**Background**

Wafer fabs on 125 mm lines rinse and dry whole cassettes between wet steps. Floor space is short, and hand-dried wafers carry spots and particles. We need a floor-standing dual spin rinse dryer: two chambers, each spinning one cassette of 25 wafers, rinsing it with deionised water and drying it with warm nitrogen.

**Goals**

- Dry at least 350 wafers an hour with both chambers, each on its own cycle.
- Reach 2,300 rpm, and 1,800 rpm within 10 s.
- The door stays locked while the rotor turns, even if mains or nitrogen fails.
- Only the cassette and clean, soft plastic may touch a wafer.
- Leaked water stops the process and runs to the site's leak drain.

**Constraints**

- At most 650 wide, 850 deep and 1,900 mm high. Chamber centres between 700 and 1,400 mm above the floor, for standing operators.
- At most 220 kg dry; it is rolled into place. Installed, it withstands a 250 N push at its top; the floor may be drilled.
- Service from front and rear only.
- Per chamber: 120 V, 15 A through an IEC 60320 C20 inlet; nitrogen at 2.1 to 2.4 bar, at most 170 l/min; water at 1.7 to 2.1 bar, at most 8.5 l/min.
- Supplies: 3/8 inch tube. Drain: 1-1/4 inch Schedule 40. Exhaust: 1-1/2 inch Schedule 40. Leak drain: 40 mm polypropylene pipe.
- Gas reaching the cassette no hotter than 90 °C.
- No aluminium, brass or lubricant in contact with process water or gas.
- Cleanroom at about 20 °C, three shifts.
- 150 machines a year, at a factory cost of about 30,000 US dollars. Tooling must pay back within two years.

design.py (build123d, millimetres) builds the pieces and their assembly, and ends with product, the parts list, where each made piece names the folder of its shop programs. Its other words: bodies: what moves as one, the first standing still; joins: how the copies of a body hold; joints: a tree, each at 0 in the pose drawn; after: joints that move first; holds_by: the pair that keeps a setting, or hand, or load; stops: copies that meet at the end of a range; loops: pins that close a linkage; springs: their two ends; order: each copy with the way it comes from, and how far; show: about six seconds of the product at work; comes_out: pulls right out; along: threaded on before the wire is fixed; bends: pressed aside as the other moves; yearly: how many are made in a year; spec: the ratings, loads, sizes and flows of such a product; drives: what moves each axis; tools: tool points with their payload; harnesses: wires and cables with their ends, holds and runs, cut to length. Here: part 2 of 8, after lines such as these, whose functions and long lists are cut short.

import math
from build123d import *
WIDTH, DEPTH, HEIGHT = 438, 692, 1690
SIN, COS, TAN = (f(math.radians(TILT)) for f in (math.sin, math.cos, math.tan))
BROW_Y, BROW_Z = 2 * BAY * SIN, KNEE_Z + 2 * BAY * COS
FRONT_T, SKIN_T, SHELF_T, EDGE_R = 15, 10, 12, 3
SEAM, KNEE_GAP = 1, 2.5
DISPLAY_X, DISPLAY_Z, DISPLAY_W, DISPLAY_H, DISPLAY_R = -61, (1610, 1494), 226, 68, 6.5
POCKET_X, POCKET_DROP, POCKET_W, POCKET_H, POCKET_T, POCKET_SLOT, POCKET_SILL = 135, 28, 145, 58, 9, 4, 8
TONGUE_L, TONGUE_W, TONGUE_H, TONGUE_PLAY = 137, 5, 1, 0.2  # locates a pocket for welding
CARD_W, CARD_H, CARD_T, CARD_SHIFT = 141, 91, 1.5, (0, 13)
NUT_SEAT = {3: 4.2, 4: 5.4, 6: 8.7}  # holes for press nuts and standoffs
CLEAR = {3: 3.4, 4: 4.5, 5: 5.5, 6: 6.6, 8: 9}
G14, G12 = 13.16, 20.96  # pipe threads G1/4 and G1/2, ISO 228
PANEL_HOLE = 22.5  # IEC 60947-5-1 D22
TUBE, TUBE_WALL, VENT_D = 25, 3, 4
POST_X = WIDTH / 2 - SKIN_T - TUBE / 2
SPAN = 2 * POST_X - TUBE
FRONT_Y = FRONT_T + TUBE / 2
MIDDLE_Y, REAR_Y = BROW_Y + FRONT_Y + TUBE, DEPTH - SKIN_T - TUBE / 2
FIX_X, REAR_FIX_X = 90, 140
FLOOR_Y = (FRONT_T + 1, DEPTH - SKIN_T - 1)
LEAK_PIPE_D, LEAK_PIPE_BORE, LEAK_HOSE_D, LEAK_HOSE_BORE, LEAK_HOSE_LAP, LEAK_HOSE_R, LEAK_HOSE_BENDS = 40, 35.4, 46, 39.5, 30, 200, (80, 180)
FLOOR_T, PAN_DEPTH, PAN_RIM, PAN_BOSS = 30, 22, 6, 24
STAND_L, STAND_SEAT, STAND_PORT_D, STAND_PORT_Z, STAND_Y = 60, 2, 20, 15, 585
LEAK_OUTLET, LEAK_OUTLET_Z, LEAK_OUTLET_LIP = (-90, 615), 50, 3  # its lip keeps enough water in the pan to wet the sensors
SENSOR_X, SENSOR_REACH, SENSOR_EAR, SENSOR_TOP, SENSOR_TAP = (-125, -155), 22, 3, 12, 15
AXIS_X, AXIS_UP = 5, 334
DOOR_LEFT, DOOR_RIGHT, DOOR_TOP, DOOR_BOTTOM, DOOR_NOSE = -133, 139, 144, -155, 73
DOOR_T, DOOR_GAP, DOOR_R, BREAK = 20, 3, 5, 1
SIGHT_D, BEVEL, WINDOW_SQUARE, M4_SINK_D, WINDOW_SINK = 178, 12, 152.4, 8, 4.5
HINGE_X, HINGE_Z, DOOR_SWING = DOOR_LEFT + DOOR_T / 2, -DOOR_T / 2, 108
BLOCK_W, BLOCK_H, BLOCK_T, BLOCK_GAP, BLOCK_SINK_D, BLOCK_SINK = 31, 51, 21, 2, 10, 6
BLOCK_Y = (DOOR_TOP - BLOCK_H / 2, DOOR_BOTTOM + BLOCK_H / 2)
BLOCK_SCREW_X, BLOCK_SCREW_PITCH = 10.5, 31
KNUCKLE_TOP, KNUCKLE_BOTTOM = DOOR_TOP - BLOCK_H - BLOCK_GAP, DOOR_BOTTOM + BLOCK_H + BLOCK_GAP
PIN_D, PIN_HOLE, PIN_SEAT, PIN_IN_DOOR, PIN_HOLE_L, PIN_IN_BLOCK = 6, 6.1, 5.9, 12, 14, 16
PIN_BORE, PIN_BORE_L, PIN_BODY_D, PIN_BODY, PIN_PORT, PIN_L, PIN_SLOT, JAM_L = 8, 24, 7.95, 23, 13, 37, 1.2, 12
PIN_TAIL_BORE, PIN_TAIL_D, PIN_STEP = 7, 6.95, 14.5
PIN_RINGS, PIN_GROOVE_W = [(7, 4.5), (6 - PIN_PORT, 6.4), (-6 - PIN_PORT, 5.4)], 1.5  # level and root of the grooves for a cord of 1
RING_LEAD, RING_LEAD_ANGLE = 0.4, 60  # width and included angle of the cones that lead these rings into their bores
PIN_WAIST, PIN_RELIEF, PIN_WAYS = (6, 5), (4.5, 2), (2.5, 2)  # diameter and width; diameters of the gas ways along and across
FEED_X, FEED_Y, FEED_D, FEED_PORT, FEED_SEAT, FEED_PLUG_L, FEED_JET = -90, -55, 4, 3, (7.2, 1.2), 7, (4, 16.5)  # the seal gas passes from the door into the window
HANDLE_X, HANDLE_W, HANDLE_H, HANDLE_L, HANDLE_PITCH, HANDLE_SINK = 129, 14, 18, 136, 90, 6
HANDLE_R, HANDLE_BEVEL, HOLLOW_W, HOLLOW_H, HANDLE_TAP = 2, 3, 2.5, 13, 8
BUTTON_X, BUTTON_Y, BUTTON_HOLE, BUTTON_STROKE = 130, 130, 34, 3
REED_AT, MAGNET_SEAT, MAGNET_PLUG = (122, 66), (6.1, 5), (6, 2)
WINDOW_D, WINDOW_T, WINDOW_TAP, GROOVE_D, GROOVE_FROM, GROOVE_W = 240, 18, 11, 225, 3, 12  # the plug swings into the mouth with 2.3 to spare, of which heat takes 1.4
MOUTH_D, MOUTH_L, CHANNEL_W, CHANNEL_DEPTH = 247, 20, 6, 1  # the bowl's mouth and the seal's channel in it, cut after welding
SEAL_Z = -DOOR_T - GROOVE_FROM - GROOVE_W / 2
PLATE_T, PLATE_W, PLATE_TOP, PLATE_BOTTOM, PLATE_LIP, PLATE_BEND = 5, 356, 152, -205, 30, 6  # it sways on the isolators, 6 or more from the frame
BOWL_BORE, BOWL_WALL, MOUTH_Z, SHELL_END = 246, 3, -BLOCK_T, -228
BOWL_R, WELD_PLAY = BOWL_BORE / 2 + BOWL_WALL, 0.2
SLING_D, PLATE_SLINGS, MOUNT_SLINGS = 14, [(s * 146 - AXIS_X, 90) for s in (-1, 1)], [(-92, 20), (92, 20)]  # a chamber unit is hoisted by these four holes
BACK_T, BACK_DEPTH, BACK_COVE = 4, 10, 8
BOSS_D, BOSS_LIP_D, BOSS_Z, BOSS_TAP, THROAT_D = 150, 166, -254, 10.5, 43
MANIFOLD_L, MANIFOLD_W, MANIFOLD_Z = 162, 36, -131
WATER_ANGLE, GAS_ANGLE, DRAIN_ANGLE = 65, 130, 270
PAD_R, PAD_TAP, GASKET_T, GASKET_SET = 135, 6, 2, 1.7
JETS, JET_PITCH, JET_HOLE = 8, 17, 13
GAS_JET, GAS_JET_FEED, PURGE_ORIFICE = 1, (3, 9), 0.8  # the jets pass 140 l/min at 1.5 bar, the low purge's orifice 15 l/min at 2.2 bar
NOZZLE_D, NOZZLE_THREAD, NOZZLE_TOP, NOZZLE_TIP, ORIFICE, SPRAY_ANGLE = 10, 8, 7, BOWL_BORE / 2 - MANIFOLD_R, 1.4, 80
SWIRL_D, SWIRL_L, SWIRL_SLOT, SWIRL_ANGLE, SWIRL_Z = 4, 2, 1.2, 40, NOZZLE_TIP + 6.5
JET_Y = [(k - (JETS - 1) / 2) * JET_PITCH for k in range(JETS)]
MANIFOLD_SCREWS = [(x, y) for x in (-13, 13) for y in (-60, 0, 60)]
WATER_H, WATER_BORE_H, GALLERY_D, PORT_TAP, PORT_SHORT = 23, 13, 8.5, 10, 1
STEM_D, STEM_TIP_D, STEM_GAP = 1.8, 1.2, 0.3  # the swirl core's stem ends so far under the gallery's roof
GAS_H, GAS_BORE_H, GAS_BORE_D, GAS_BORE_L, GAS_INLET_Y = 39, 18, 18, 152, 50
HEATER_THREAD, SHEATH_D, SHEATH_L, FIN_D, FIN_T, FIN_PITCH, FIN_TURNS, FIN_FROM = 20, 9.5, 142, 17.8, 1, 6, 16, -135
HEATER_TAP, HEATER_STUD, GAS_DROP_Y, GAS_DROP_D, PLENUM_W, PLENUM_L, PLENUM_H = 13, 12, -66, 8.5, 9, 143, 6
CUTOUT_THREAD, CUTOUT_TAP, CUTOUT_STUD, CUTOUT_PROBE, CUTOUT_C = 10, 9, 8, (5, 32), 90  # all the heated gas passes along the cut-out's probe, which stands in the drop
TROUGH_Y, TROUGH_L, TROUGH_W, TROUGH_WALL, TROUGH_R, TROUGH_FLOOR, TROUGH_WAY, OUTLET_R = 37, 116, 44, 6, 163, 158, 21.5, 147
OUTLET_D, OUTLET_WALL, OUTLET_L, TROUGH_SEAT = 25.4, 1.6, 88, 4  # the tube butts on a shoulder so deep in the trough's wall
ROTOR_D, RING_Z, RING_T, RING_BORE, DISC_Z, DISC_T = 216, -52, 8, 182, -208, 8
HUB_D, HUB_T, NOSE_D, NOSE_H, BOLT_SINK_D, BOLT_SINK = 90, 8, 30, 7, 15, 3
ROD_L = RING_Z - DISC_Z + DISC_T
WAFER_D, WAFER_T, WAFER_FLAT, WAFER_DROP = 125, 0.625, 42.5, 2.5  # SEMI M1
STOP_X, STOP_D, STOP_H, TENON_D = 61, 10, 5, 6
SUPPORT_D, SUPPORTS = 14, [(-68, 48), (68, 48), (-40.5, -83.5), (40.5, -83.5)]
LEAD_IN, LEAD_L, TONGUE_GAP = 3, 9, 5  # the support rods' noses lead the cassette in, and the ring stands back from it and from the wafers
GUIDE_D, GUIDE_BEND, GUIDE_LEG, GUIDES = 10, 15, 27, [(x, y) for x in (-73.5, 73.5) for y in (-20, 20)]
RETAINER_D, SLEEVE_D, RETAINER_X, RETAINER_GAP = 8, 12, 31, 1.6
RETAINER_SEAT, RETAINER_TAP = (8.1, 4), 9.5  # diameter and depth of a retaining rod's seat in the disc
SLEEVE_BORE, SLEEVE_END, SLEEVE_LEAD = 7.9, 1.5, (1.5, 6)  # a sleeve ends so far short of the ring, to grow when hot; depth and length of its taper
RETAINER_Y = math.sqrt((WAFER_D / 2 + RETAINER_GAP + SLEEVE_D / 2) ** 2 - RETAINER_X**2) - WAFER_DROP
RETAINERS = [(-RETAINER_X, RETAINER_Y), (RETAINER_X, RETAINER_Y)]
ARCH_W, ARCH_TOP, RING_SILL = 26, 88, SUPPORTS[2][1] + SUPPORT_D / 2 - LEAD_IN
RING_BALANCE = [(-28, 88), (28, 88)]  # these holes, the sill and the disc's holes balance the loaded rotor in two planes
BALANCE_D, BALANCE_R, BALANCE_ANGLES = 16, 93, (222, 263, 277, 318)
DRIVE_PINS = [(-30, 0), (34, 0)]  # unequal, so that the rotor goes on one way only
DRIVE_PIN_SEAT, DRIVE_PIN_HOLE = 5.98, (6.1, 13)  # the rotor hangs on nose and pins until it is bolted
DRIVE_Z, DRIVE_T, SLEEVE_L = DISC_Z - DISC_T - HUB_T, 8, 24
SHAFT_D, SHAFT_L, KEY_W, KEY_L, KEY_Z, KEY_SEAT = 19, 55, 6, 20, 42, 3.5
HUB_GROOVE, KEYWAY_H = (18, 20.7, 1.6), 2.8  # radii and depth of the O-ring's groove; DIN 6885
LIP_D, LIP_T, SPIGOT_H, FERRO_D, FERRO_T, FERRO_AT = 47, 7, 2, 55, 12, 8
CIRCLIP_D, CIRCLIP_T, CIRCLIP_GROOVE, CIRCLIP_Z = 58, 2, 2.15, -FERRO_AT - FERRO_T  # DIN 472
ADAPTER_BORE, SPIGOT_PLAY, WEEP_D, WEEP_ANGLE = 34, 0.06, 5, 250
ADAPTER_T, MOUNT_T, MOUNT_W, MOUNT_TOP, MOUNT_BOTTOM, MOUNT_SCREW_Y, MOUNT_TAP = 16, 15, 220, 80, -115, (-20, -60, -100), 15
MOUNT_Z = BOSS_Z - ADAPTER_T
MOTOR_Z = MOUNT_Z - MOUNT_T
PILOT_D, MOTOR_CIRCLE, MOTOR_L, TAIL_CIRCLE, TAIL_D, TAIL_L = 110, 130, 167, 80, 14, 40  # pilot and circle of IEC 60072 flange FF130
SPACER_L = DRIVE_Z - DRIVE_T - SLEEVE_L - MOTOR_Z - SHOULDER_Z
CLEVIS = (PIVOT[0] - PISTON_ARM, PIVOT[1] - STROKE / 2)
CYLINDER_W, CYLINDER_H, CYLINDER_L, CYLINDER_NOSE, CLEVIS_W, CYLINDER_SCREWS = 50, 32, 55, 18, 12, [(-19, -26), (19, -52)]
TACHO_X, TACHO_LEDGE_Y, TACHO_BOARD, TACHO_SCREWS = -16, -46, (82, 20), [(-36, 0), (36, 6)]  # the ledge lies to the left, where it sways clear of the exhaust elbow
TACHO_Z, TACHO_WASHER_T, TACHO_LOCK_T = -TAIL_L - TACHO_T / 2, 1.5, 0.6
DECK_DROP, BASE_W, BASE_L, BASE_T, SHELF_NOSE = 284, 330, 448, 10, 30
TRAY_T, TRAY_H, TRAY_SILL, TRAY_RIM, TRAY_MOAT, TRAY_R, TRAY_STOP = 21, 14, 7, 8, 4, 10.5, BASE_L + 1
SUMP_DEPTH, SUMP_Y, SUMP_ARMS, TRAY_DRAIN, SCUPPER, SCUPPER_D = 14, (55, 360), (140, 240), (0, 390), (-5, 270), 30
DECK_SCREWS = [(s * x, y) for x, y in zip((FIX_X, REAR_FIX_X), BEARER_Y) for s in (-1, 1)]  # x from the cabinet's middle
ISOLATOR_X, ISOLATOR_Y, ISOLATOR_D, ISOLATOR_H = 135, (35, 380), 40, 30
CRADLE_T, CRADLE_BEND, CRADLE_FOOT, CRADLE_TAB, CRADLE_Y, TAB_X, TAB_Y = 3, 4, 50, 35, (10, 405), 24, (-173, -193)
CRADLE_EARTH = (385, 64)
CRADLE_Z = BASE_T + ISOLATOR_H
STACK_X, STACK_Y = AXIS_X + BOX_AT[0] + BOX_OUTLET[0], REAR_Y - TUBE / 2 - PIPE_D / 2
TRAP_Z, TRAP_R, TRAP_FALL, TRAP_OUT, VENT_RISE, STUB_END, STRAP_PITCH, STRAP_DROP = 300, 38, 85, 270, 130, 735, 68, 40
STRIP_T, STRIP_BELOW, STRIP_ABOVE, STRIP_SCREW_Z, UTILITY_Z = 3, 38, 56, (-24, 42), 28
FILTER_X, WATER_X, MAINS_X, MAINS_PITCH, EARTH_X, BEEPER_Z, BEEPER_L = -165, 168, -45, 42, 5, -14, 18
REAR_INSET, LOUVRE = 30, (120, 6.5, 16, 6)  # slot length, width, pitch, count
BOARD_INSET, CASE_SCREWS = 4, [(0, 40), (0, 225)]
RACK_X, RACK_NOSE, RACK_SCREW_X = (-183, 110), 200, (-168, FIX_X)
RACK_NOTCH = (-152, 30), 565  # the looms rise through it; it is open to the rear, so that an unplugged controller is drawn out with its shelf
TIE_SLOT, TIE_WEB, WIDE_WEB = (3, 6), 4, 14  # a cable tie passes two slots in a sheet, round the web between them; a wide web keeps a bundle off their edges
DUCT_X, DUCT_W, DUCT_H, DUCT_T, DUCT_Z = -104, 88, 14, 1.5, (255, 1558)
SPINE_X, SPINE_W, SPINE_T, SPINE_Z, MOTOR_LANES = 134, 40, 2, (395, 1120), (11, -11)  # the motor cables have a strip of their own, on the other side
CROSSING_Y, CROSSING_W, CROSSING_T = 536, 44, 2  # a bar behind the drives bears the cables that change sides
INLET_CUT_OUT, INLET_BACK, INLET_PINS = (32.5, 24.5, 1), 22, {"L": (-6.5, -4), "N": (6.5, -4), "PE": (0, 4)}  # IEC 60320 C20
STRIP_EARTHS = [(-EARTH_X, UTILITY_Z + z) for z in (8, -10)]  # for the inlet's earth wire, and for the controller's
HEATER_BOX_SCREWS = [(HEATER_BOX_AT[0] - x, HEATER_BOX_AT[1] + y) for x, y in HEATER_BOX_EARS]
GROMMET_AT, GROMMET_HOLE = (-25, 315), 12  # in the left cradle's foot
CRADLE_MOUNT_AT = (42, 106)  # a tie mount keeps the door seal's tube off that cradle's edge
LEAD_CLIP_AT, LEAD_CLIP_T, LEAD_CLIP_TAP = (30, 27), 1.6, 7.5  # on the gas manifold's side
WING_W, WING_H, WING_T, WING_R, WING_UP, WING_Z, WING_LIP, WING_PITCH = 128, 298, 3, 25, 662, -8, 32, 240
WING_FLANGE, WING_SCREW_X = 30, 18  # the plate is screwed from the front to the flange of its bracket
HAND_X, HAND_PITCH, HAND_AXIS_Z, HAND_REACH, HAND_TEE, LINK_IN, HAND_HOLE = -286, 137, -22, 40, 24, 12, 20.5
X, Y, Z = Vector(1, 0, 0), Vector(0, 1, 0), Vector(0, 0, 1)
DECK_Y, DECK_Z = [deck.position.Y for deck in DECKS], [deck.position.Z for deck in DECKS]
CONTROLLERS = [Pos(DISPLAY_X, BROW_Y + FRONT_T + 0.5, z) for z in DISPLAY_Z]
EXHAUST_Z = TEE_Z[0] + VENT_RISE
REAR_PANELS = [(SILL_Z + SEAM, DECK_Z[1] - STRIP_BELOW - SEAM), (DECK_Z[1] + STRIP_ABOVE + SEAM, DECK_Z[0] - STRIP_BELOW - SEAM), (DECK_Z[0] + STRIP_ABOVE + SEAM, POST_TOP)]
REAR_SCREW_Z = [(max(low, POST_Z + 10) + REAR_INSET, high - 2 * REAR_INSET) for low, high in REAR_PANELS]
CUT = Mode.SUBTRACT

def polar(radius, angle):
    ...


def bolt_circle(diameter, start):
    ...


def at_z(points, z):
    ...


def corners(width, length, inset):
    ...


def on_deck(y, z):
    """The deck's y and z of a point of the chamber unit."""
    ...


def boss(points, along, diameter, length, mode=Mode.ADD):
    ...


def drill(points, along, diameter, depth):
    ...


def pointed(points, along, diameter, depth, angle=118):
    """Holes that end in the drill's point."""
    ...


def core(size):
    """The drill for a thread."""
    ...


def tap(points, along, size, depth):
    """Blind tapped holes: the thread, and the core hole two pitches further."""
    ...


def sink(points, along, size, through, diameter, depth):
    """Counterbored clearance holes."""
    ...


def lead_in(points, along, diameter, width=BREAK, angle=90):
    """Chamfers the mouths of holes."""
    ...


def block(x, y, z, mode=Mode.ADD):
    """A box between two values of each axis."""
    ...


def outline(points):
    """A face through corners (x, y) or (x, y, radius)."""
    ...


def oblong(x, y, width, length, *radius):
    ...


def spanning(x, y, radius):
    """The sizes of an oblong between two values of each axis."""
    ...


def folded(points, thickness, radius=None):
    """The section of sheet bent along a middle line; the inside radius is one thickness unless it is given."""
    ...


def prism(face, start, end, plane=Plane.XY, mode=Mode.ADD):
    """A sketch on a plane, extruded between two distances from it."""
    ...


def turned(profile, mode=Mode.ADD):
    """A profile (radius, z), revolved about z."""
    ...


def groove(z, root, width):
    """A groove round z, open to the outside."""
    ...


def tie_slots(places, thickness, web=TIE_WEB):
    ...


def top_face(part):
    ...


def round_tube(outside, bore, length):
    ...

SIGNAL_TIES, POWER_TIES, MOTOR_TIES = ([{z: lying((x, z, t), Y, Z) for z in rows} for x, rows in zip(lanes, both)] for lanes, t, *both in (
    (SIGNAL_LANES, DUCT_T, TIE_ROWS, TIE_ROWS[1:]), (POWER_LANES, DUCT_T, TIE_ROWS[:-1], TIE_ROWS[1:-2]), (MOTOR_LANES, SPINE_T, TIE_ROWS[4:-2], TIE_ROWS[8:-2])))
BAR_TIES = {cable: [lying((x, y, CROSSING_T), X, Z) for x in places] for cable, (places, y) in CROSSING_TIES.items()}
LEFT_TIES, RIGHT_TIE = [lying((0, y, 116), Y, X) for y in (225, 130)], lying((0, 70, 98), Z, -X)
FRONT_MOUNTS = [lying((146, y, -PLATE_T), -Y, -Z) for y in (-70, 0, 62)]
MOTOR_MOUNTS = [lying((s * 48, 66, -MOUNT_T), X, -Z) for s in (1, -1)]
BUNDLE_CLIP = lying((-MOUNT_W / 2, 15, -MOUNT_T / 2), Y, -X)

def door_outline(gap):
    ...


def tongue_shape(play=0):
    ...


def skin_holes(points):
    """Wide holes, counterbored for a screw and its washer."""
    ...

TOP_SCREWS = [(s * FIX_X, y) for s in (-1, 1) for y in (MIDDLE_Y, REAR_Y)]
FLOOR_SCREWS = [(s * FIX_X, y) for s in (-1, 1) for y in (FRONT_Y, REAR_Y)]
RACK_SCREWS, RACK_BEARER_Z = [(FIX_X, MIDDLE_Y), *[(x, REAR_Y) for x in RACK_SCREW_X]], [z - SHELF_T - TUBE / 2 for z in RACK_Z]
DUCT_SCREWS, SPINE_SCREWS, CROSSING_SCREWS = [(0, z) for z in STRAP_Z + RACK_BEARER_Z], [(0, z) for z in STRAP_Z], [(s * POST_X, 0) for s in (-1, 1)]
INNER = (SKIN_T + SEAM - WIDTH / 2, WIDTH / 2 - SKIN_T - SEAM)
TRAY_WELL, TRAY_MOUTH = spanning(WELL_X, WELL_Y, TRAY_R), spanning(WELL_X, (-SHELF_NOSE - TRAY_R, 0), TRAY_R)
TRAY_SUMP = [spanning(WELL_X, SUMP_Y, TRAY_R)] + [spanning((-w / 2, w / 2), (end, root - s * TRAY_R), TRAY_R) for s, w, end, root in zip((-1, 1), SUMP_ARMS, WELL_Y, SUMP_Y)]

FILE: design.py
PAN_X, PAN_Y = SPAN / 2 - 1 - PAN_RIM, (FRONT_Y + PAN_BOSS / 2, REAR_Y - PAN_BOSS / 2)
PAN_LANES = [(-PAN_X, -FIX_X - PAN_BOSS / 2), (PAN_BOSS / 2 - FIX_X, FIX_X - PAN_BOSS / 2), (FIX_X + PAN_BOSS / 2, PAN_X)]
PAN_WELL = spanning((-PAN_X, PAN_X), PAN_Y, TRAY_R)
PAN_BAYS = ([spanning(x, (FLOOR_Y[0] + PAN_RIM, PAN_Y[0] + 3 * TRAY_R), TRAY_R) for x in PAN_LANES]
            + [spanning(x, (FLOOR_Y[1] - PAN_RIM, PAN_Y[1] - 3 * TRAY_R), TRAY_R) for x in PAN_LANES[1:]])
STANDS, SENSOR_SCREWS = [(TRAY_DRAIN[0], y) for y in (STAND_Y, DECK_Y[1] + TRAY_DRAIN[1])], [(x, REAR_Y) for x in SENSOR_X]


def make_top_panel():
    with BuildPart() as p:
        block(INNER, (BROW_Y + FRONT_T, DEPTH), (-SKIN_T, 0))
        chamfer(top_face(p).edges(), BREAK)
        skin_holes(TOP_SCREWS)
    return p.part


def rear_panel(level, louvre_z, ports=()):
    """Seen from behind: the piece's x is the cabinet's -x. Ports are (x, z, diameter)."""
    length, width, pitch, count = LOUVRE
    with BuildPart() as p:
        block(INNER, REAR_PANELS[level], (-SKIN_T, 0))
        chamfer(top_face(p).edges(), BREAK)
        skin_holes([(s * POST_X, z, 0) for s in (-1, 1) for z in REAR_SCREW_Z[level]])
        with BuildSketch():
            with Locations(*[(0, z) for z in louvre_z]), GridLocations(length + pitch, pitch, 2, count):
                SlotOverall(length, width)
            for x, z, diameter in ports:
                with Locations((-x, z)):
                    Circle(diameter / 2)
        extrude(amount=-SKIN_T, mode=CUT)
    return p.part


def make_rear_base_panel():
    return rear_panel(0, [TRAP_Z + 70], [(STACK_X - 2 * TRAP_R, TRAP_OUT, 56)])


def make_rear_lower_panel():
    return rear_panel(1, [DECK_Z[1] + DECK_DROP])


def make_rear_upper_panel():
    return rear_panel(2, [DECK_Z[0] + DECK_DROP + 60, *DISPLAY_Z], [(STACK_X, EXHAUST_Z, 62)])


def make_utility_strip():  # seen from behind
    with BuildPart() as p:
        block(INNER, (-STRIP_BELOW, STRIP_ABOVE), (0, STRIP_T))
        drill([(s * POST_X, z) for s in (-1, 1) for z in STRIP_SCREW_Z], Z, CLEAR[5], STRIP_T)
        drill([(-FILTER_X, UTILITY_Z), (-WATER_X, UTILITY_Z)], Z, 16.5, STRIP_T)
        prism(oblong(-MAINS_X, UTILITY_Z, *INLET_CUT_OUT), 0, STRIP_T, mode=CUT)
        drill([(s * MAINS_PITCH / 2 - MAINS_X, UTILITY_Z) for s in (-1, 1)], Z, 3, STRIP_T)
        drill(STRIP_EARTHS, Z, 4, STRIP_T)
        drill([(-MAINS_X, BEEPER_Z)], Z, PANEL_HOLE, STRIP_T)
    return p.part


def make_cable_channel():  # its back lies on z = 0, and y is the height
    x, back = (DUCT_W - DUCT_T) / 2, DUCT_T / 2
    with BuildPart() as p:
        prism(folded([(-x, DUCT_H), (-x, back), (x, back), (x, DUCT_H)], DUCT_T), -DUCT_Z[0], -DUCT_Z[1], Plane.XZ)
        drill(DUCT_SCREWS, Z, CLEAR[5], DUCT_T)
        tie_slots([place for lane in SIGNAL_TIES + POWER_TIES for place in lane.values()], DUCT_T, WIDE_WEB)
    return p.part


def make_cable_spine():  # y is the height
    with BuildPart() as p:
        prism(oblong(*spanning((-SPINE_W / 2, SPINE_W / 2), SPINE_Z, 4)), 0, SPINE_T)
        drill(SPINE_SCREWS, Z, CLEAR[5], SPINE_T)
        tie_slots([place for lane in MOTOR_TIES for place in lane.values()], SPINE_T)
    return p.part


def make_crossing_bar():
    with BuildPart() as p:
        prism(oblong(0, 0, SPAN + 2 * TUBE - 4, CROSSING_W, 4), 0, CROSSING_T)
        drill(CROSSING_SCREWS, Z, CLEAR[5], CROSSING_T)
        tie_slots([place for lane in BAR_TIES.values() for place in lane], CROSSING_T)
    return p.part


def make_floor():
    """A pan of 5 litres under both trays, the water unions and the drain stack."""
    with BuildPart() as p:
        block((1 - SPAN / 2, SPAN / 2 - 1), FLOOR_Y, (-FLOOR_T, 0))
        for well in (PAN_WELL, *PAN_BAYS):
            prism(oblong(*well), 0, -PAN_DEPTH, mode=CUT)
        drill(STANDS, -Z, LEAK_PIPE_D + WELD_PLAY, PAN_DEPTH + STAND_SEAT)
        drill([LEAK_OUTLET], -Z, LEAK_PIPE_D + WELD_PLAY, FLOOR_T)
        drill(FLOOR_SCREWS, -Z, CLEAR[6], FLOOR_T)
        tap(SENSOR_SCREWS, -Z, 4, SENSOR_TAP)
    return p.part


def make_hose_stand():  # holds a leak hose's lower end, and lets its water into the pan
    with BuildPart() as p:
        add(round_tube(LEAK_PIPE_D, LEAK_PIPE_BORE, STAND_L))
        for across in (X, Y):
            drill([Z * STAND_PORT_Z - across * LEAK_PIPE_D], across, STAND_PORT_D, 2 * LEAK_PIPE_D)
    return p.part


def make_shelf():
    """A drip tray. Its rim guides the unit onto the drain stack and stops it, and is lowest at the front, away from the motor drives.
    The unit stands on four corner pads, which keep the screw holes above the sump."""
    with BuildPart() as p:
        block((1 - SPAN / 2, SPAN / 2 - 1), (-SHELF_NOSE, TRAY_STOP + TRAY_RIM), (-TRAY_T, TRAY_H))
        prism(oblong(*TRAY_WELL), 0, TRAY_H, mode=CUT)
        prism(oblong(*TRAY_MOUTH), TRAY_SILL, TRAY_H, mode=CUT)
        for well in TRAY_SUMP:
            prism(oblong(*well), 0, -SUMP_DEPTH, mode=CUT)
        drill(DECK_SCREWS, -Z, CLEAR[6], TRAY_T)
        drill([TRAY_DRAIN], -Z, LEAK_PIPE_D + WELD_PLAY, TRAY_T)
    return p.part


def make_tray_drain():  # welded in, flush with the sump's floor
    return round_tube(LEAK_PIPE_D, LEAK_PIPE_BORE, TRAY_T - SUMP_DEPTH + LEAK_HOSE_LAP)


def make_controller_shelf():
    front, (notch_x, notch_y) = CONTROLLERS[0].position.Y, RACK_NOTCH
    with BuildPart() as p:
        block(RACK_X, (RACK_NOSE, FLOOR_Y[1]), (-SHELF_T, 0))
        drill(RACK_SCREWS, -Z, CLEAR[5], SHELF_T)
        sink([(DISPLAY_X + x, front + y, -SHELF_T) for x, y in CASE_SCREWS], Z, 4, SHELF_T, 8, WINDOW_SINK)
        prism(oblong(*spanning(notch_x, (notch_y, DEPTH + 20), 20)), 0, -SHELF_T, mode=CUT)
    return p.part


def make_card_pocket():
    with BuildPart() as p:
        block((-POCKET_W / 2, POCKET_W / 2), (0, POCKET_H), (0, POCKET_T))
        block((-POCKET_W / 2, POCKET_W / 2), (POCKET_SILL, POCKET_H), (0, POCKET_SLOT), CUT)
        prism(tongue_shape(), 0, -TONGUE_H)
    return p.part


def make_status_card():
    with BuildPart() as p:
        prism(oblong(0, CARD_H / 2, CARD_W, CARD_H, 1), 0, CARD_T)
    return p.part


WING_FIXINGS = [(-WING_SCREW_X, s * WING_PITCH / 2) for s in (-1, 1)]


def make_valve_plate():
    half = WING_H / 2
    with BuildPart() as p:
        prism(outline([(-WING_W, -half, WING_R), (-SEAM, -half), (-SEAM, half), (-WING_W, half, WING_R)]), 0, -WING_T)
        drill([(HAND_X + WIDTH / 2, s * HAND_PITCH / 2) for s in (-1, 1)], -Z, HAND_HOLE, WING_T)
        drill(WING_FIXINGS, -Z, CLEAR[6], WING_T)
    return p.part


def make_valve_bracket():
    """It stays on the frame when the valve plate is taken off to the front. Its axes are the plate's."""
    half, flange = WING_H / 2, -1.5 * WING_T
    with BuildPart() as p:
        prism(folded([(-WING_FLANGE, flange), (-WING_T / 2, flange), (-WING_T / 2, -WING_LIP)], WING_T), -half, half, Plane.XZ)
        drill(at_z(WING_FIXINGS, -WING_T), -Z, NUT_SEAT[6], WING_T)
        drill([(0, s * WING_PITCH / 2, -FRONT_Y - WING_Z) for s in (-1, 1)], -X, CLEAR[5], WING_T)
    return p.part


# ---- Door
WINDOW_SCREWS = corners(WINDOW_SQUARE, WINDOW_SQUARE, 0)
HANDLE_SCREWS = [(HANDLE_X, s * HANDLE_PITCH / 2) for s in (-1, 1)]
BLOCK_SCREWS = [(BLOCK_SCREW_X, s * BLOCK_SCREW_PITCH / 2) for s in (-1, 1)]
HINGE_SCREWS = [(HINGE_X + x, middle + y) for middle in BLOCK_Y for x, y in BLOCK_SCREWS]
SEAL_PORT = (HINGE_X, KNUCKLE_BOTTOM - PIN_PORT)
BLOCK_PORT = (0, SEAL_PORT[1] - BLOCK_Y[1], -BLOCK_T)
PIN_MOUTHS = [((HINGE_X, KNUCKLE_TOP, HINGE_Z), -Y), ((HINGE_X, KNUCKLE_BOTTOM, HINGE_Z), Y)]

def door_leaf():
    """The door's outline, notched for the hinge blocks."""
    notch_x, beyond = DOOR_LEFT + BLOCK_W + BLOCK_GAP, DOOR_LEFT - 10
    notches = [outline([(beyond, inner), (notch_x, inner, DOOR_R), (notch_x, outer), (beyond, outer)]) for inner, outer in ((KNUCKLE_TOP, DOOR_TOP + 10), (KNUCKLE_BOTTOM, DOOR_BOTTOM - 10))]
    return (door_outline(0) - notches).face()


def make_door():
    with BuildPart() as p:
        prism(door_leaf(), 0, -DOOR_T)
        chamfer(top_face(p).edges(), BREAK)
        with BuildSketch(Plane.XZ):  # the knuckle is round about the hinge's axis
            with Locations((HINGE_X, HINGE_Z)):
                Rectangle(DOOR_T, DOOR_T, align=(Align.MAX, Align.CENTER))
                Circle(DOOR_T / 2, mode=CUT)
        extrude(amount=-DOOR_BOTTOM, both=True, mode=CUT)
        turned([(0, 0), (SIGHT_D / 2 + BEVEL, 0), (SIGHT_D / 2, -BEVEL), (SIGHT_D / 2, -DOOR_T), (0, -DOOR_T)], CUT)
        sink(WINDOW_SCREWS, -Z, 4, DOOR_T, M4_SINK_D, WINDOW_SINK)
        sink(at_z(HANDLE_SCREWS, -DOOR_T), Z, 4, DOOR_T, M4_SINK_D, HANDLE_SINK)
        drill([(*REED_AT, -DOOR_T)], Z, *MAGNET_SEAT)
        for mouth, along in PIN_MOUTHS:
            pointed([mouth], along, PIN_HOLE, PIN_HOLE_L)
        lead_in([PIN_MOUTHS[1][0]], Y, PIN_HOLE, RING_LEAD, RING_LEAD_ANGLE)
        # The seal gas rises from the lower pin, crosses, and leaves at the back through an O-ring
        drill([PIN_MOUTHS[1][0]], Y, FEED_D, FEED_Y - KNUCKLE_BOTTOM)
        drill([(DOOR_LEFT, FEED_Y, HINGE_Z)], X, FEED_D, FEED_X - DOOR_LEFT + FEED_PORT)
        drill([(FEED_X, FEED_Y, -DOOR_T)], Z, FEED_PORT, DOOR_T / 2)
        drill([(FEED_X, FEED_Y, -DOOR_T)], Z, *FEED_SEAT)
    return p.part


def make_feed_plug():  # welded into the mouth of the cross drilling
    with BuildPart() as p:
        boss([(0, 0)], Z, FEED_D, FEED_PLUG_L)
    return p.part


def make_magnet_plug():  # welded in over the magnet, which it holds and keeps dry
    with BuildPart() as p:
        boss([(0, 0)], Z, *MAGNET_PLUG)
    return p.part


def hinge_block(way):
    """Origin on the hinge's axis, level with the face; way: the end with the round corner."""
    left, right, half = -DOOR_T / 2, BLOCK_W - DOOR_T / 2, BLOCK_H / 2
    with BuildPart() as p:
        prism(outline([(left, way * half, DOOR_T / 2), (right, way * half), (right, -way * half, DOOR_R - BLOCK_GAP), (left, -way * half)]), 0, -BLOCK_T)
        chamfer(top_face(p).edges(), BREAK)
        sink(BLOCK_SCREWS, -Z, 5, BLOCK_T, BLOCK_SINK_D, BLOCK_SINK)
    return p.part


def make_upper_hinge_block():
    with BuildPart() as p:
        add(hinge_block(1))
        drill([(0, -BLOCK_H / 2, HINGE_Z)], Y, PIN_SEAT, PIN_IN_BLOCK)
    return p.part


def make_lower_hinge_block():
    with BuildPart() as p:
        add(hinge_block(-1))
        pointed([(0, BLOCK_H / 2, HINGE_Z)], -Y, PIN_BORE, PIN_STEP, 140)
        drill([(0, BLOCK_H / 2, HINGE_Z)], -Y, PIN_TAIL_BORE, PIN_BORE_L)
        drill([(0, BLOCK_H / 2, HINGE_Z)], -Y, PIN_D, BLOCK_H)
        for depth, bore in ((0, PIN_BORE), (PIN_STEP, PIN_TAIL_BORE)):
            lead_in([(0, BLOCK_H / 2 - depth, HINGE_Z)], -Y, bore, RING_LEAD, RING_LEAD_ANGLE)
        drill([BLOCK_PORT], Z, 5, BLOCK_T + HINGE_Z)
    return p.part


def make_hollow_pin():
    """Screws up and down in the lower block to set the door's height, and leads the seal gas into the door."""
    r, body, tail, lead = PIN_D / 2, PIN_BODY_D / 2, PIN_TAIL_D / 2, 0.5
    with BuildPart() as p:
        turned([(0, -PIN_L), (r - 0.7, -PIN_L), (r, 0.7 - PIN_L), (r, -PIN_BODY), (tail, 2 * lead - PIN_BODY), (tail, -PIN_PORT), (body, -PIN_PORT), (body, 0),
                (r, 0), (r, PIN_IN_DOOR - 2 * lead), (r - lead, PIN_IN_DOOR), (0, PIN_IN_DOOR)])
        for z, root in PIN_RINGS:
            groove(z, root, PIN_GROOVE_W)
        groove(-PIN_PORT, *PIN_WAIST)
        groove(-PIN_BODY - PIN_RELIEF[1] / 2, *PIN_RELIEF)
        drill([(0, 0, PIN_IN_DOOR)], -Z, PIN_WAYS[0], PIN_IN_DOOR + PIN_PORT + PIN_WAYS[1])
        drill([(0, -body, -PIN_PORT)], Y, PIN_WAYS[1], PIN_BODY_D)
        block((-r, r), (-PIN_SLOT / 2, PIN_SLOT / 2), (-PIN_L, PIN_SLOT - PIN_L), CUT)  # for a screwdriver
    return p.part


def make_handle():
    half, neck, end = HANDLE_W / 2, HANDLE_W / 2 - HOLLOW_W, HANDLE_L / 2
    with BuildPart() as p:
        section = [(-neck, 0), (half, 0), (half, HANDLE_H, HANDLE_R), (-half, HANDLE_H, HANDLE_R), (-half, HOLLOW_H), (-neck, HOLLOW_H, HANDLE_R)]  # with a finger hollow
        prism(outline(section), -end, end, Plane.XZ)
        for s in (-1, 1):
            prism(outline([(s * end, HANDLE_H - HANDLE_BEVEL), (s * end, HANDLE_H), (s * (end - HANDLE_BEVEL), HANDLE_H)]), -half, half, Plane.YZ, CUT)
        tap([(0, y) for _, y in HANDLE_SCREWS], Z, 4, HANDLE_TAP)
    return p.part


def make_window():
    r, root, groove_end = WINDOW_D / 2, GROOVE_D / 2, -GROOVE_FROM - GROOVE_W
    feed_z, outward = -GROOVE_FROM - GROOVE_W / 2, Vector(FEED_X, FEED_Y).normalized()
    with BuildPart() as p:
        turned([(0, DOOR_T - BEVEL), (SIGHT_D / 2 - 0.25, DOOR_T - BEVEL), (SIGHT_D / 2 - 0.25, 0), (r, 0), (r, -GROOVE_FROM), (root, -GROOVE_FROM),
                (root, groove_end), (r, groove_end), (r, 1.5 - WINDOW_T), (r - 1.5, -WINDOW_T), (0, -WINDOW_T)])
        tap(WINDOW_SCREWS, -Z, 4, WINDOW_TAP)
        drill([(FEED_X, FEED_Y)], -Z, FEED_PORT, -feed_z)
        drill([outward * r + Z * feed_z], -outward, *FEED_JET)
    return p.part


# ---- Bowl
TAB_SCREWS = [(s * (MOUNT_W / 2 + TAB_X), y) for s in (-1, 1) for y in TAB_Y]
MANIFOLD_SHAPE, JET_PLACES = (0, 0, MANIFOLD_W, MANIFOLD_L, 3), [(0, y) for y in JET_Y]
PAD_WINDOW = (0, 0, MANIFOLD_W + WELD_PLAY, MANIFOLD_L + WELD_PLAY, 3)
TROUGH_SHAPE, TROUGH_ROOM = (0, TROUGH_Y, TROUGH_W, TROUGH_L, 3), (0, TROUGH_Y, TROUGH_W - 2 * TROUGH_WALL, TROUGH_L - 2 * TROUGH_WALL, 8.5)
TROUGH_MOUTH, TUBE_SEAT = (0, TROUGH_Y + TROUGH_L / 2, OUTLET_R), (OUTLET_D + 0.1, TROUGH_SEAT)


def on_bowl(angle):
    """Where a pad lies: x across it, y to the rear, z outward from the axis."""
    return Rot(0, 0, angle - 90) * Pos(0, 0, MANIFOLD_Z) * Rot(-90, 0, 0)


def make_front_plate():
    left, right, middle = -AXIS_X - (PLATE_W - PLATE_T) / 2, -AXIS_X + (PLATE_W - PLATE_T) / 2, -PLATE_T / 2
    with BuildPart() as p:
        prism(folded([(left, -PLATE_LIP), (left, middle), (right, middle), (right, -PLATE_LIP)], PLATE_T, PLATE_BEND), -PLATE_TOP, -PLATE_BOTTOM, Plane.XZ)
        drill([(0, 0)], -Z, 2 * BOWL_R + WELD_PLAY, PLATE_T)
        drill(PLATE_SLINGS, -Z, SLING_D, PLATE_T)
        drill([(BUTTON_X, s * BUTTON_Y) for s in (-1, 1)], -Z, PANEL_HOLE, PLATE_T)
        drill(HINGE_SCREWS, -Z, 5, PLATE_T)
        drill([SEAL_PORT], -Z, 11, PLATE_T)
        drill([REED_AT], -Z, 8, PLATE_T)
        drill(TAB_SCREWS, -Z, CLEAR[6], PLATE_T)
        drill([at.position for at in FRONT_MOUNTS], Z, 4, PLATE_T)
    return p.part


def make_bowl_shell():  # rolled, seam welded; in the unit's coordinates
    with BuildPart() as p:
        turned([(BOWL_BORE / 2, MOUTH_Z), (BOWL_R, MOUTH_Z), (BOWL_R, SHELL_END), (BOWL_BORE / 2, SHELL_END)])
        drill([(0, 0, MOUTH_Z)], -Z, MOUTH_D, MOUTH_L)
        lead_in([(0, 0, MOUTH_Z)], -Z, MOUTH_D)
        drill([(0, 0, SEAL_Z - CHANNEL_W / 2)], Z, MOUTH_D + 2 * CHANNEL_DEPTH, CHANNEL_W)  # the swollen seal locks the door here
        for angle in (WATER_ANGLE, GAS_ANGLE):
            prism(oblong(*PAD_WINDOW), 0, BOWL_R, Plane(on_bowl(angle)), CUT)
        prism(oblong(*TROUGH_ROOM), 0, BOWL_R, Plane(on_bowl(DRAIN_ANGLE)), CUT)
    return p.part


def make_bowl_back():  # spun; z = 0 at the shell's end
    hole, rim, outside = BOSS_LIP_D / 2 + 0.1, BOWL_BORE / 2 + BACK_T, -BACK_DEPTH - BACK_T
    with BuildPart() as p:
        turned([(BOWL_BORE / 2, 0), (rim, 0), (rim, outside, BACK_COVE + BACK_T), (hole, outside), (hole, -BACK_DEPTH), (BOWL_BORE / 2, -BACK_DEPTH, BACK_COVE)])
    return p.part


BOSS_H = SHELL_END - BACK_DEPTH - BOSS_Z


def make_bowl_boss():  # its lip is butt welded into the back, which leaves no crevice; z = 0 on its rear face
    lip = BOSS_H - BACK_T
    with BuildPart() as p:
        turned([(THROAT_D / 2, 0), (BOSS_D / 2, 0), (BOSS_D / 2, lip, 2), (BOSS_LIP_D / 2, lip), (BOSS_LIP_D / 2, BOSS_H), (THROAT_D / 2, BOSS_H)])
        drill([(0, 0)], Z, LIP_D, LIP_T + SPIGOT_H)  # seat of the shaft seal, ISO 6194
        lead_in([(0, 0)], Z, LIP_D, 0.5)
        tap(bolt_circle(MOTOR_CIRCLE, 0), Z, 6, BOSS_TAP)
    return p.part


def saddle(face, top, radius=BOWL_R):
    """A block that is hollowed to the shell's outside or, if it is let in and butt welded, to its bore."""
    prism(face, radius - 10, top)
    drill([(0, -MANIFOLD_L)], Y, 2 * radius, 2 * MANIFOLD_L)


def pad(hole):
    with BuildPart() as p:
        saddle(oblong(*MANIFOLD_SHAPE), PAD_R, BOWL_BORE / 2)
        drill(JET_PLACES, Z, hole, PAD_R)
        tap(at_z(MANIFOLD_SCREWS, PAD_R), -Z, 4, PAD_TAP)
    return p.part


def make_water_pad():
    return pad(JET_HOLE)


def make_gas_pad():  # its holes are the gas jets, whose back pressure closes the heater's switch
    with BuildPart() as p:
        add(pad(GAS_JET))
        pointed(at_z(JET_PLACES, PAD_R), -Z, *GAS_JET_FEED, 140)
    return p.part


def make_drain_trough():
    with BuildPart() as p:
        saddle(oblong(*TROUGH_SHAPE), TROUGH_R)
        prism(oblong(*TROUGH_ROOM), 0, TROUGH_FLOOR, mode=CUT)
        drill([TROUGH_MOUTH], -Y, *TUBE_SEAT)
        drill([TROUGH_MOUTH], -Y, TROUGH_WAY, 2 * TROUGH_WALL)
    return p.part


def make_drain_tube():
    return round_tube(OUTLET_D, OUTLET_D - 2 * OUTLET_WALL, OUTLET_L)


def make_manifold_gasket():
    with BuildPart() as p:
        prism(oblong(*MANIFOLD_SHAPE), 0, GASKET_T)
        drill(JET_PLACES, Z, JET_HOLE, GASKET_T)
        drill(MANIFOLD_SCREWS, Z, CLEAR[4], GASKET_T)
    return p.part


def make_water_manifold():
    with BuildPart() as p:
        prism(oblong(*MANIFOLD_SHAPE), 0, WATER_H)
        drill([(0, -MANIFOLD_L / 2, WATER_BORE_H)], Y, GALLERY_D, MANIFOLD_L)
        for s in (-1, 1):
            tap([(0, s * MANIFOLD_L / 2, WATER_BORE_H)], Y * -s, G14, PORT_TAP)
        drill(JET_PLACES, Z, NOZZLE_THREAD, WATER_BORE_H)
        drill(MANIFOLD_SCREWS, Z, CLEAR[4], WATER_H)
    return p.part


NOZZLE_SIDE = [(NOZZLE_THREAD / 2 - 0.7, NOZZLE_TOP), (NOZZLE_THREAD / 2, NOZZLE_TOP - 0.7), (NOZZLE_THREAD / 2, 2), (3.2, 1.2), (3.2, 0), (NOZZLE_D / 2, 0), (NOZZLE_D / 2, NOZZLE_TIP)]
NOZZLE_MOUTH = [(ORIFICE / 2 + 2 * math.tan(math.radians(SPRAY_ANGLE / 2)), NOZZLE_TIP), (ORIFICE / 2, NOZZLE_TIP + 2)]
NOZZLE_BORE = [(ORIFICE / 2, NOZZLE_TIP + 3.2), (1.7, NOZZLE_TIP + 4.3), (1.75, SWIRL_Z), (SWIRL_D / 2, SWIRL_Z), (SWIRL_D / 2, SWIRL_Z + SWIRL_L), (2.1, SWIRL_Z + SWIRL_L + 0.5), (2.25, NOZZLE_TOP)]


def make_nozzle():
    """Full cone."""
    with BuildPart() as p:
        turned(NOZZLE_SIDE + NOZZLE_MOUTH + NOZZLE_BORE)
        for s in (-1, 1):
            block((s * 4, s * NOZZLE_D), (-NOZZLE_D, NOZZLE_D), (NOZZLE_TIP, NOZZLE_TIP + 5), CUT)  # spanner flats
    return p.part


def make_swirl_core():
    """Two crossed slots set the water spinning. It is pressed onto the nozzle's shoulder, and its stem, by which it is drawn for cleaning, keeps it from lifting."""
    r, half, tip = SWIRL_D / 2 + 0.04, SWIRL_L / 2, WATER_BORE_H + GALLERY_D / 2 - STEM_GAP - SWIRL_Z - SWIRL_L / 2
    with BuildPart() as p:
        turned([(0, -half), (r, -half), (r, half), (STEM_D / 2, half + 0.2), (STEM_TIP_D / 2, tip), (0, tip)])
        with PolarLocations((SWIRL_D + SWIRL_SLOT) / 2, 2):
            Box(SWIRL_D, SWIRL_SLOT, 2 * SWIRL_D, rotation=(SWIRL_ANGLE, 0, 0), mode=CUT)
    return p.part


def make_gas_manifold():
    """Gas enters at the rear, runs forward along the heater, and drops past the cut-out's probe into a plenum over the jets."""
    rear, inlet, cutout = [(0, MANIFOLD_L / 2, GAS_BORE_H)], [(0, GAS_INLET_Y, GAS_H)], [(0, GAS_DROP_Y, GAS_H)]
    with BuildPart() as p:
        prism(oblong(*MANIFOLD_SHAPE), 0, GAS_H)
        drill(rear, -Y, GAS_BORE_D, GAS_BORE_L)
        tap(rear, -Y, HEATER_THREAD, HEATER_TAP)
        with BuildSketch():
            SlotOverall(PLENUM_L, PLENUM_W, rotation=90)
        extrude(amount=PLENUM_H, mode=CUT)
        drill([(0, GAS_DROP_Y)], Z, GAS_DROP_D, GAS_BORE_H)
        drill(inlet, -Z, G14, PORT_TAP)
        drill(inlet, -Z, core(G14), GAS_H - GAS_BORE_H)
        drill(cutout, -Z, CUTOUT_THREAD, CUTOUT_TAP)
        drill(cutout, -Z, core(CUTOUT_THREAD), GAS_H - GAS_BORE_H)
        drill(MANIFOLD_SCREWS, Z, CLEAR[4], GAS_H)
        tap([(-MANIFOLD_W / 2, *LEAD_CLIP_AT)], X, 4, LEAD_CLIP_TAP)
    return p.part


# ---- Rotor
def make_rotor_ring():
    """The opening passes the cassette; the support rods are welded into notches of its sill and two lobes, and the retaining rods pass through eyes in its tongue."""
    with BuildPart() as p:
        with BuildSketch() as opening:
            Circle(RING_BORE / 2)
            for x, y in SUPPORTS[:2]:
                with Locations((x + math.copysign(8, x), y - SUPPORT_D / 2 + LEAD_IN)):
                    RectangleRounded(38, 36, 2.5, align=(Align.CENTER, Align.MIN), mode=CUT)
            with Locations((0, RETAINER_Y + 20)):
                RectangleRounded(2 * RETAINER_X + 20, 52, 2.5, mode=CUT)
            with Locations((0, RING_SILL)):
                Rectangle(RING_BORE, RING_BORE, align=(Align.CENTER, Align.MAX), mode=CUT)
            with Locations((0, -WAFER_DROP)):
                Circle(WAFER_D / 2 + TONGUE_GAP)
            SlotOverall(2 * ARCH_TOP, ARCH_W, rotation=90)
            fillet([v for v in opening.vertices() if abs(math.hypot(v.X, v.Y) - RING_BORE / 2) < 0.01], 2.1)
            with Locations(*[(x, y - math.copysign(SUPPORT_D / 2, y)) for x, y in SUPPORTS]):
                SlotCenterToCenter(SUPPORT_D, SUPPORT_D + WELD_PLAY, rotation=90)
            with Locations(*RETAINERS):
                Circle((RETAINER_D + WELD_PLAY) / 2)
        with BuildSketch(mode=Mode.PRIVATE) as ring:
            Circle(ROTOR_D / 2)
            add(opening.sketch, mode=CUT)
        extrude(ring.sketch, amount=-RING_T)
        drill(RING_BALANCE, -Z, BALANCE_D, RING_T)
    return p.part


TENON_SEATS = [(-STOP_X, 0), (STOP_X, 0)]
DISC_BALANCE = [polar(BALANCE_R, angle) for angle in BALANCE_ANGLES]


def make_rotor_disc():
    back, r = -DISC_T - HUB_T, ROTOR_D / 2
    with BuildPart() as p:
        turned([(0, 0), (r - 1, 0), (r, -1), (r, 1 - DISC_T), (r - 1, -DISC_T), (HUB_D / 2, -DISC_T, 1), (HUB_D / 2, back), (0, back)])
        drill([(0, 0, back)], Z, NOSE_D, NOSE_H + 0.5)
        lead_in([(0, 0, back)], Z, NOSE_D, 0.5)
        sink([(0, 0)], -Z, 8, -back, BOLT_SINK_D, BOLT_SINK)
        for seats, diameter in ((TENON_SEATS, TENON_D), (SUPPORTS, SUPPORT_D), (GUIDES, GUIDE_D)):
            drill(seats, -Z, diameter, DISC_T)
        sink(RETAINERS, -Z, 4, DISC_T, *RETAINER_SEAT)
        drill(at_z(DRIVE_PINS, back), Z, *DRIVE_PIN_HOLE)
        drill(DISC_BALANCE, -Z, BALANCE_D, DISC_T)
    return p.part


def make_support_rod():
    """It passes through disc and ring at its full diameter, and ends in a tapered nose."""
    r = SUPPORT_D / 2
    with BuildPart() as p:
        turned([(0, 0), (r, 0), (r, ROD_L), (r - LEAD_IN, ROD_L + LEAD_L, 1), (0, ROD_L + LEAD_L)])
    return p.part


def make_guide_rod():
    """Its front end turns outward and lies on the back of the ring."""
    top = ROD_L - RING_T - GUIDE_D / 2
    with BuildPart() as p:
        with BuildLine(Plane.XZ):
            FilletPolyline((0, 0), (0, top), (GUIDE_LEG, top), radius=GUIDE_BEND)
        with BuildSketch():
            Circle(GUIDE_D / 2)
        sweep()
    return p.part


def make_retaining_rod():
    """It goes into the welded and polished cage from the front, and is screwed to its seat in the disc."""
    r, length = RETAINER_D / 2, ROD_L - DISC_T + RETAINER_SEAT[1]
    with BuildPart() as p:
        turned([(0, 0), (r - 0.5, 0), (r, 1), (r, length), (0, length)])
        tap([(0, 0)], Z, 4, RETAINER_TAP)
    return p.part


def make_rod_sleeve():
    """A closed tube, through which its rod is pressed; the wafers meet its tapered end."""
    length, r, bore, (depth, lead) = ROD_L - DISC_T - RING_T - SLEEVE_END, SLEEVE_D / 2, SLEEVE_BORE / 2, SLEEVE_LEAD
    with BuildPart() as p:
        turned([(bore, 0), (r, 0), (r, length - lead), (r - depth, length), (bore, length)])
    return p.part


def make_cassette_stop():
    with BuildPart() as p:
        turned([(0, -DISC_T), (TENON_D / 2, -DISC_T), (TENON_D / 2, 0), (STOP_D / 2, 0), (STOP_D / 2, STOP_H - 1), (STOP_D / 2 - 1, STOP_H), (0, STOP_H)])
    return p.part


# ---- Drive
def make_drive_plate():  # z = 0 where the rotor sits; the bowl's seal runs on its sleeve, at 44 HRC
    nose, bore, end, (inner, outer, deep) = NOSE_D / 2 - 0.02, SHAFT_D / 2, -DRIVE_T - SLEEVE_L, HUB_GROOVE
    with BuildPart() as p:
        turned([(bore, NOSE_H), (nose - 1, NOSE_H), (nose, NOSE_H - 1), (nose, 0), (HUB_D / 2, 0), (HUB_D / 2, -DRIVE_T), (NOSE_D / 2, -DRIVE_T, 1), (NOSE_D / 2, end + 2), (NOSE_D / 2 - 1, end), (bore, end)])
        turned([(inner, 0), (inner, -deep), (outer, -deep), (outer, 0)], CUT)
        block((-KEY_W / 2, KEY_W / 2), (0, bore + KEYWAY_H), (end, NOSE_H), CUT)
        drill(DRIVE_PINS, -Z, DRIVE_PIN_SEAT, DRIVE_T)
    return p.part


def make_shaft_spacer():  # magnetic steel, for the fluid seal
    with BuildPart() as p:
        add(round_tube(NOSE_D, SHAFT_D, SPACER_L))
        chamfer(p.edges().filter_by(GeomType.CIRCLE), 0.5)
    return p.part


def make_seal_adapter():  # z = 0 on the bowl's boss; its spigots centre the bowl on the motor
    end, bore, front, rear = CIRCLIP_Z - 5, ADAPTER_BORE / 2, (LIP_D - SPIGOT_PLAY) / 2, (PILOT_D - SPIGOT_PLAY) / 2
    with BuildPart() as p:
        turned([(bore, SPIGOT_H), (front, SPIGOT_H), (front, 0), (BOSS_D / 2, 0), (BOSS_D / 2, -ADAPTER_T), (rear, -ADAPTER_T), (rear, end + 0.5), (rear - 0.5, end), (bore, end)])
        drill([(0, 0, end)], Z, FERRO_D, -FERRO_AT - end)
        lead_in([(0, 0, end)], Z, FERRO_D, 0.5)
        drill([(0, 0, CIRCLIP_Z)], -Z, CIRCLIP_D, CIRCLIP_GROOVE)
        drill(bolt_circle(MOTOR_CIRCLE, 0), -Z, CLEAR[6], ADAPTER_T)
        drill([(0, 0, -FERRO_AT / 2)], Vector(polar(1, WEEP_ANGLE)), WEEP_D, BOSS_D / 2)  # drains the room between the seals
    return p.part


def make_motor_mount():
    half = MOUNT_W / 2
    with BuildPart() as p:
        prism(outline([(-half, MOUNT_BOTTOM), (half, MOUNT_BOTTOM), (half, MOUNT_TOP - 50, 10), (half - 50, MOUNT_TOP, 10), (50 - half, MOUNT_TOP, 10), (-half, MOUNT_TOP - 50, 10)]), 0, -MOUNT_T)
        drill([(0, 0)], -Z, PILOT_D, MOUNT_T)
        lead_in([(0, 0)], -Z, PILOT_D, 0.5)
        drill(bolt_circle(MOTOR_CIRCLE, 0), -Z, CLEAR[6], MOUNT_T)
        drill(bolt_circle(MOTOR_CIRCLE, 45), -Z, 8, MOUNT_T)
        drill(MOUNT_SLINGS, -Z, SLING_D, MOUNT_T)
        drill([at.position for at in MOTOR_MOUNTS], Z, 4, MOUNT_T)
        tap([BUNDLE_CLIP.position], X, 4, LEAD_CLIP_TAP)
        for s in (-1, 1):
            tap([(s * half, y, -MOUNT_T / 2) for y in MOUNT_SCREW_Y], X * -s, 6, MOUNT_TAP)
    return p.part

def cradle():
    """A web with a foot on the isolators and a tab behind the front plate."""
    t, tab_z = CRADLE_T, MOUTH_Z - PLATE_T
    high, low, root, foot = TAB_Y[0] + 10, TAB_Y[1] - 10, tab_z - t - CRADLE_BEND, CRADLE_Z + t + CRADLE_BEND
    web = [(CRADLE_Y[0], foot), (CRADLE_Y[1], foot), (CRADLE_Y[1], foot + 24), (*on_deck(MOUNT_SCREW_Y[0] + 12, MOTOR_Z - 12), 6), (*on_deck(MOUNT_SCREW_Y[0] + 12, MOUNT_Z + 10), 6),
           (*on_deck(-85, BOSS_Z + 4), 10), on_deck(high, root - 16), on_deck(high, root), on_deck(low, root), on_deck(low, root - 16)]
    across_tab = Plane((0, 0, DECK_DROP), x_dir=X, z_dir=(0, -SIN, -COS))  # its y is the unit's z
    with BuildPart() as p:
        prism(outline(web), 0, t, Plane.YZ)
        prism(folded([(t / 2, foot + t), (t / 2, CRADLE_Z + t / 2), (CRADLE_FOOT, CRADLE_Z + t / 2)], t, CRADLE_BEND), -CRADLE_Y[0], -CRADLE_Y[1], Plane.XZ)
        prism(folded([(t / 2, root - t), (t / 2, tab_z - t / 2), (CRADLE_TAB, tab_z - t / 2)], t, CRADLE_BEND), -high, -low, across_tab)
        drill([(ISOLATOR_X - MOUNT_W / 2, y, CRADLE_Z) for y in ISOLATOR_Y], Z, CLEAR[8], t)
        drill([(0, *on_deck(y, MOUNT_Z - MOUNT_T / 2)) for y in MOUNT_SCREW_Y], X, CLEAR[6], t)
        drill([(TAB_X, *on_deck(y, tab_z)) for y in TAB_Y], Vector(0, COS, -SIN), NUT_SEAT[6], t)
        prism(oblong(190, 82, 170, 40, 18), 0, t, Plane.YZ, CUT)  # hand hole, and the way of tubes and wires
    return p.part


def make_right_cradle():
    with BuildPart() as p:
        add(cradle())
        tie_slots([RIGHT_TIE], CRADLE_T)
    return p.part


def make_left_cradle():
    with BuildPart() as p:
        add(cradle())
        mirror(about=Plane.YZ, mode=Mode.REPLACE)
        drill([(0, *CRADLE_EARTH)], -X, 4, CRADLE_T)
        drill([(0, *at) for at in (*HEATER_BOX_SCREWS, CRADLE_MOUNT_AT)], -X, NUT_SEAT[4], CRADLE_T)
        drill([(*GROMMET_AT, CRADLE_Z)], Z, GROMMET_HOLE, CRADLE_T)
        tie_slots(LEFT_TIES, CRADLE_T, WIDE_WEB)
    return p.part


# ---- Rotor stop positioner and tachometer
TACHO_STANDOFFS = [(TACHO_X + x, TACHO_LEDGE_Y, TACHO_Z - y) for x, y in TACHO_SCREWS]
CYLINDER_FIXINGS = [(CLEVIS[0] + x, CLEVIS[1] + y) for x, y in CYLINDER_SCREWS]
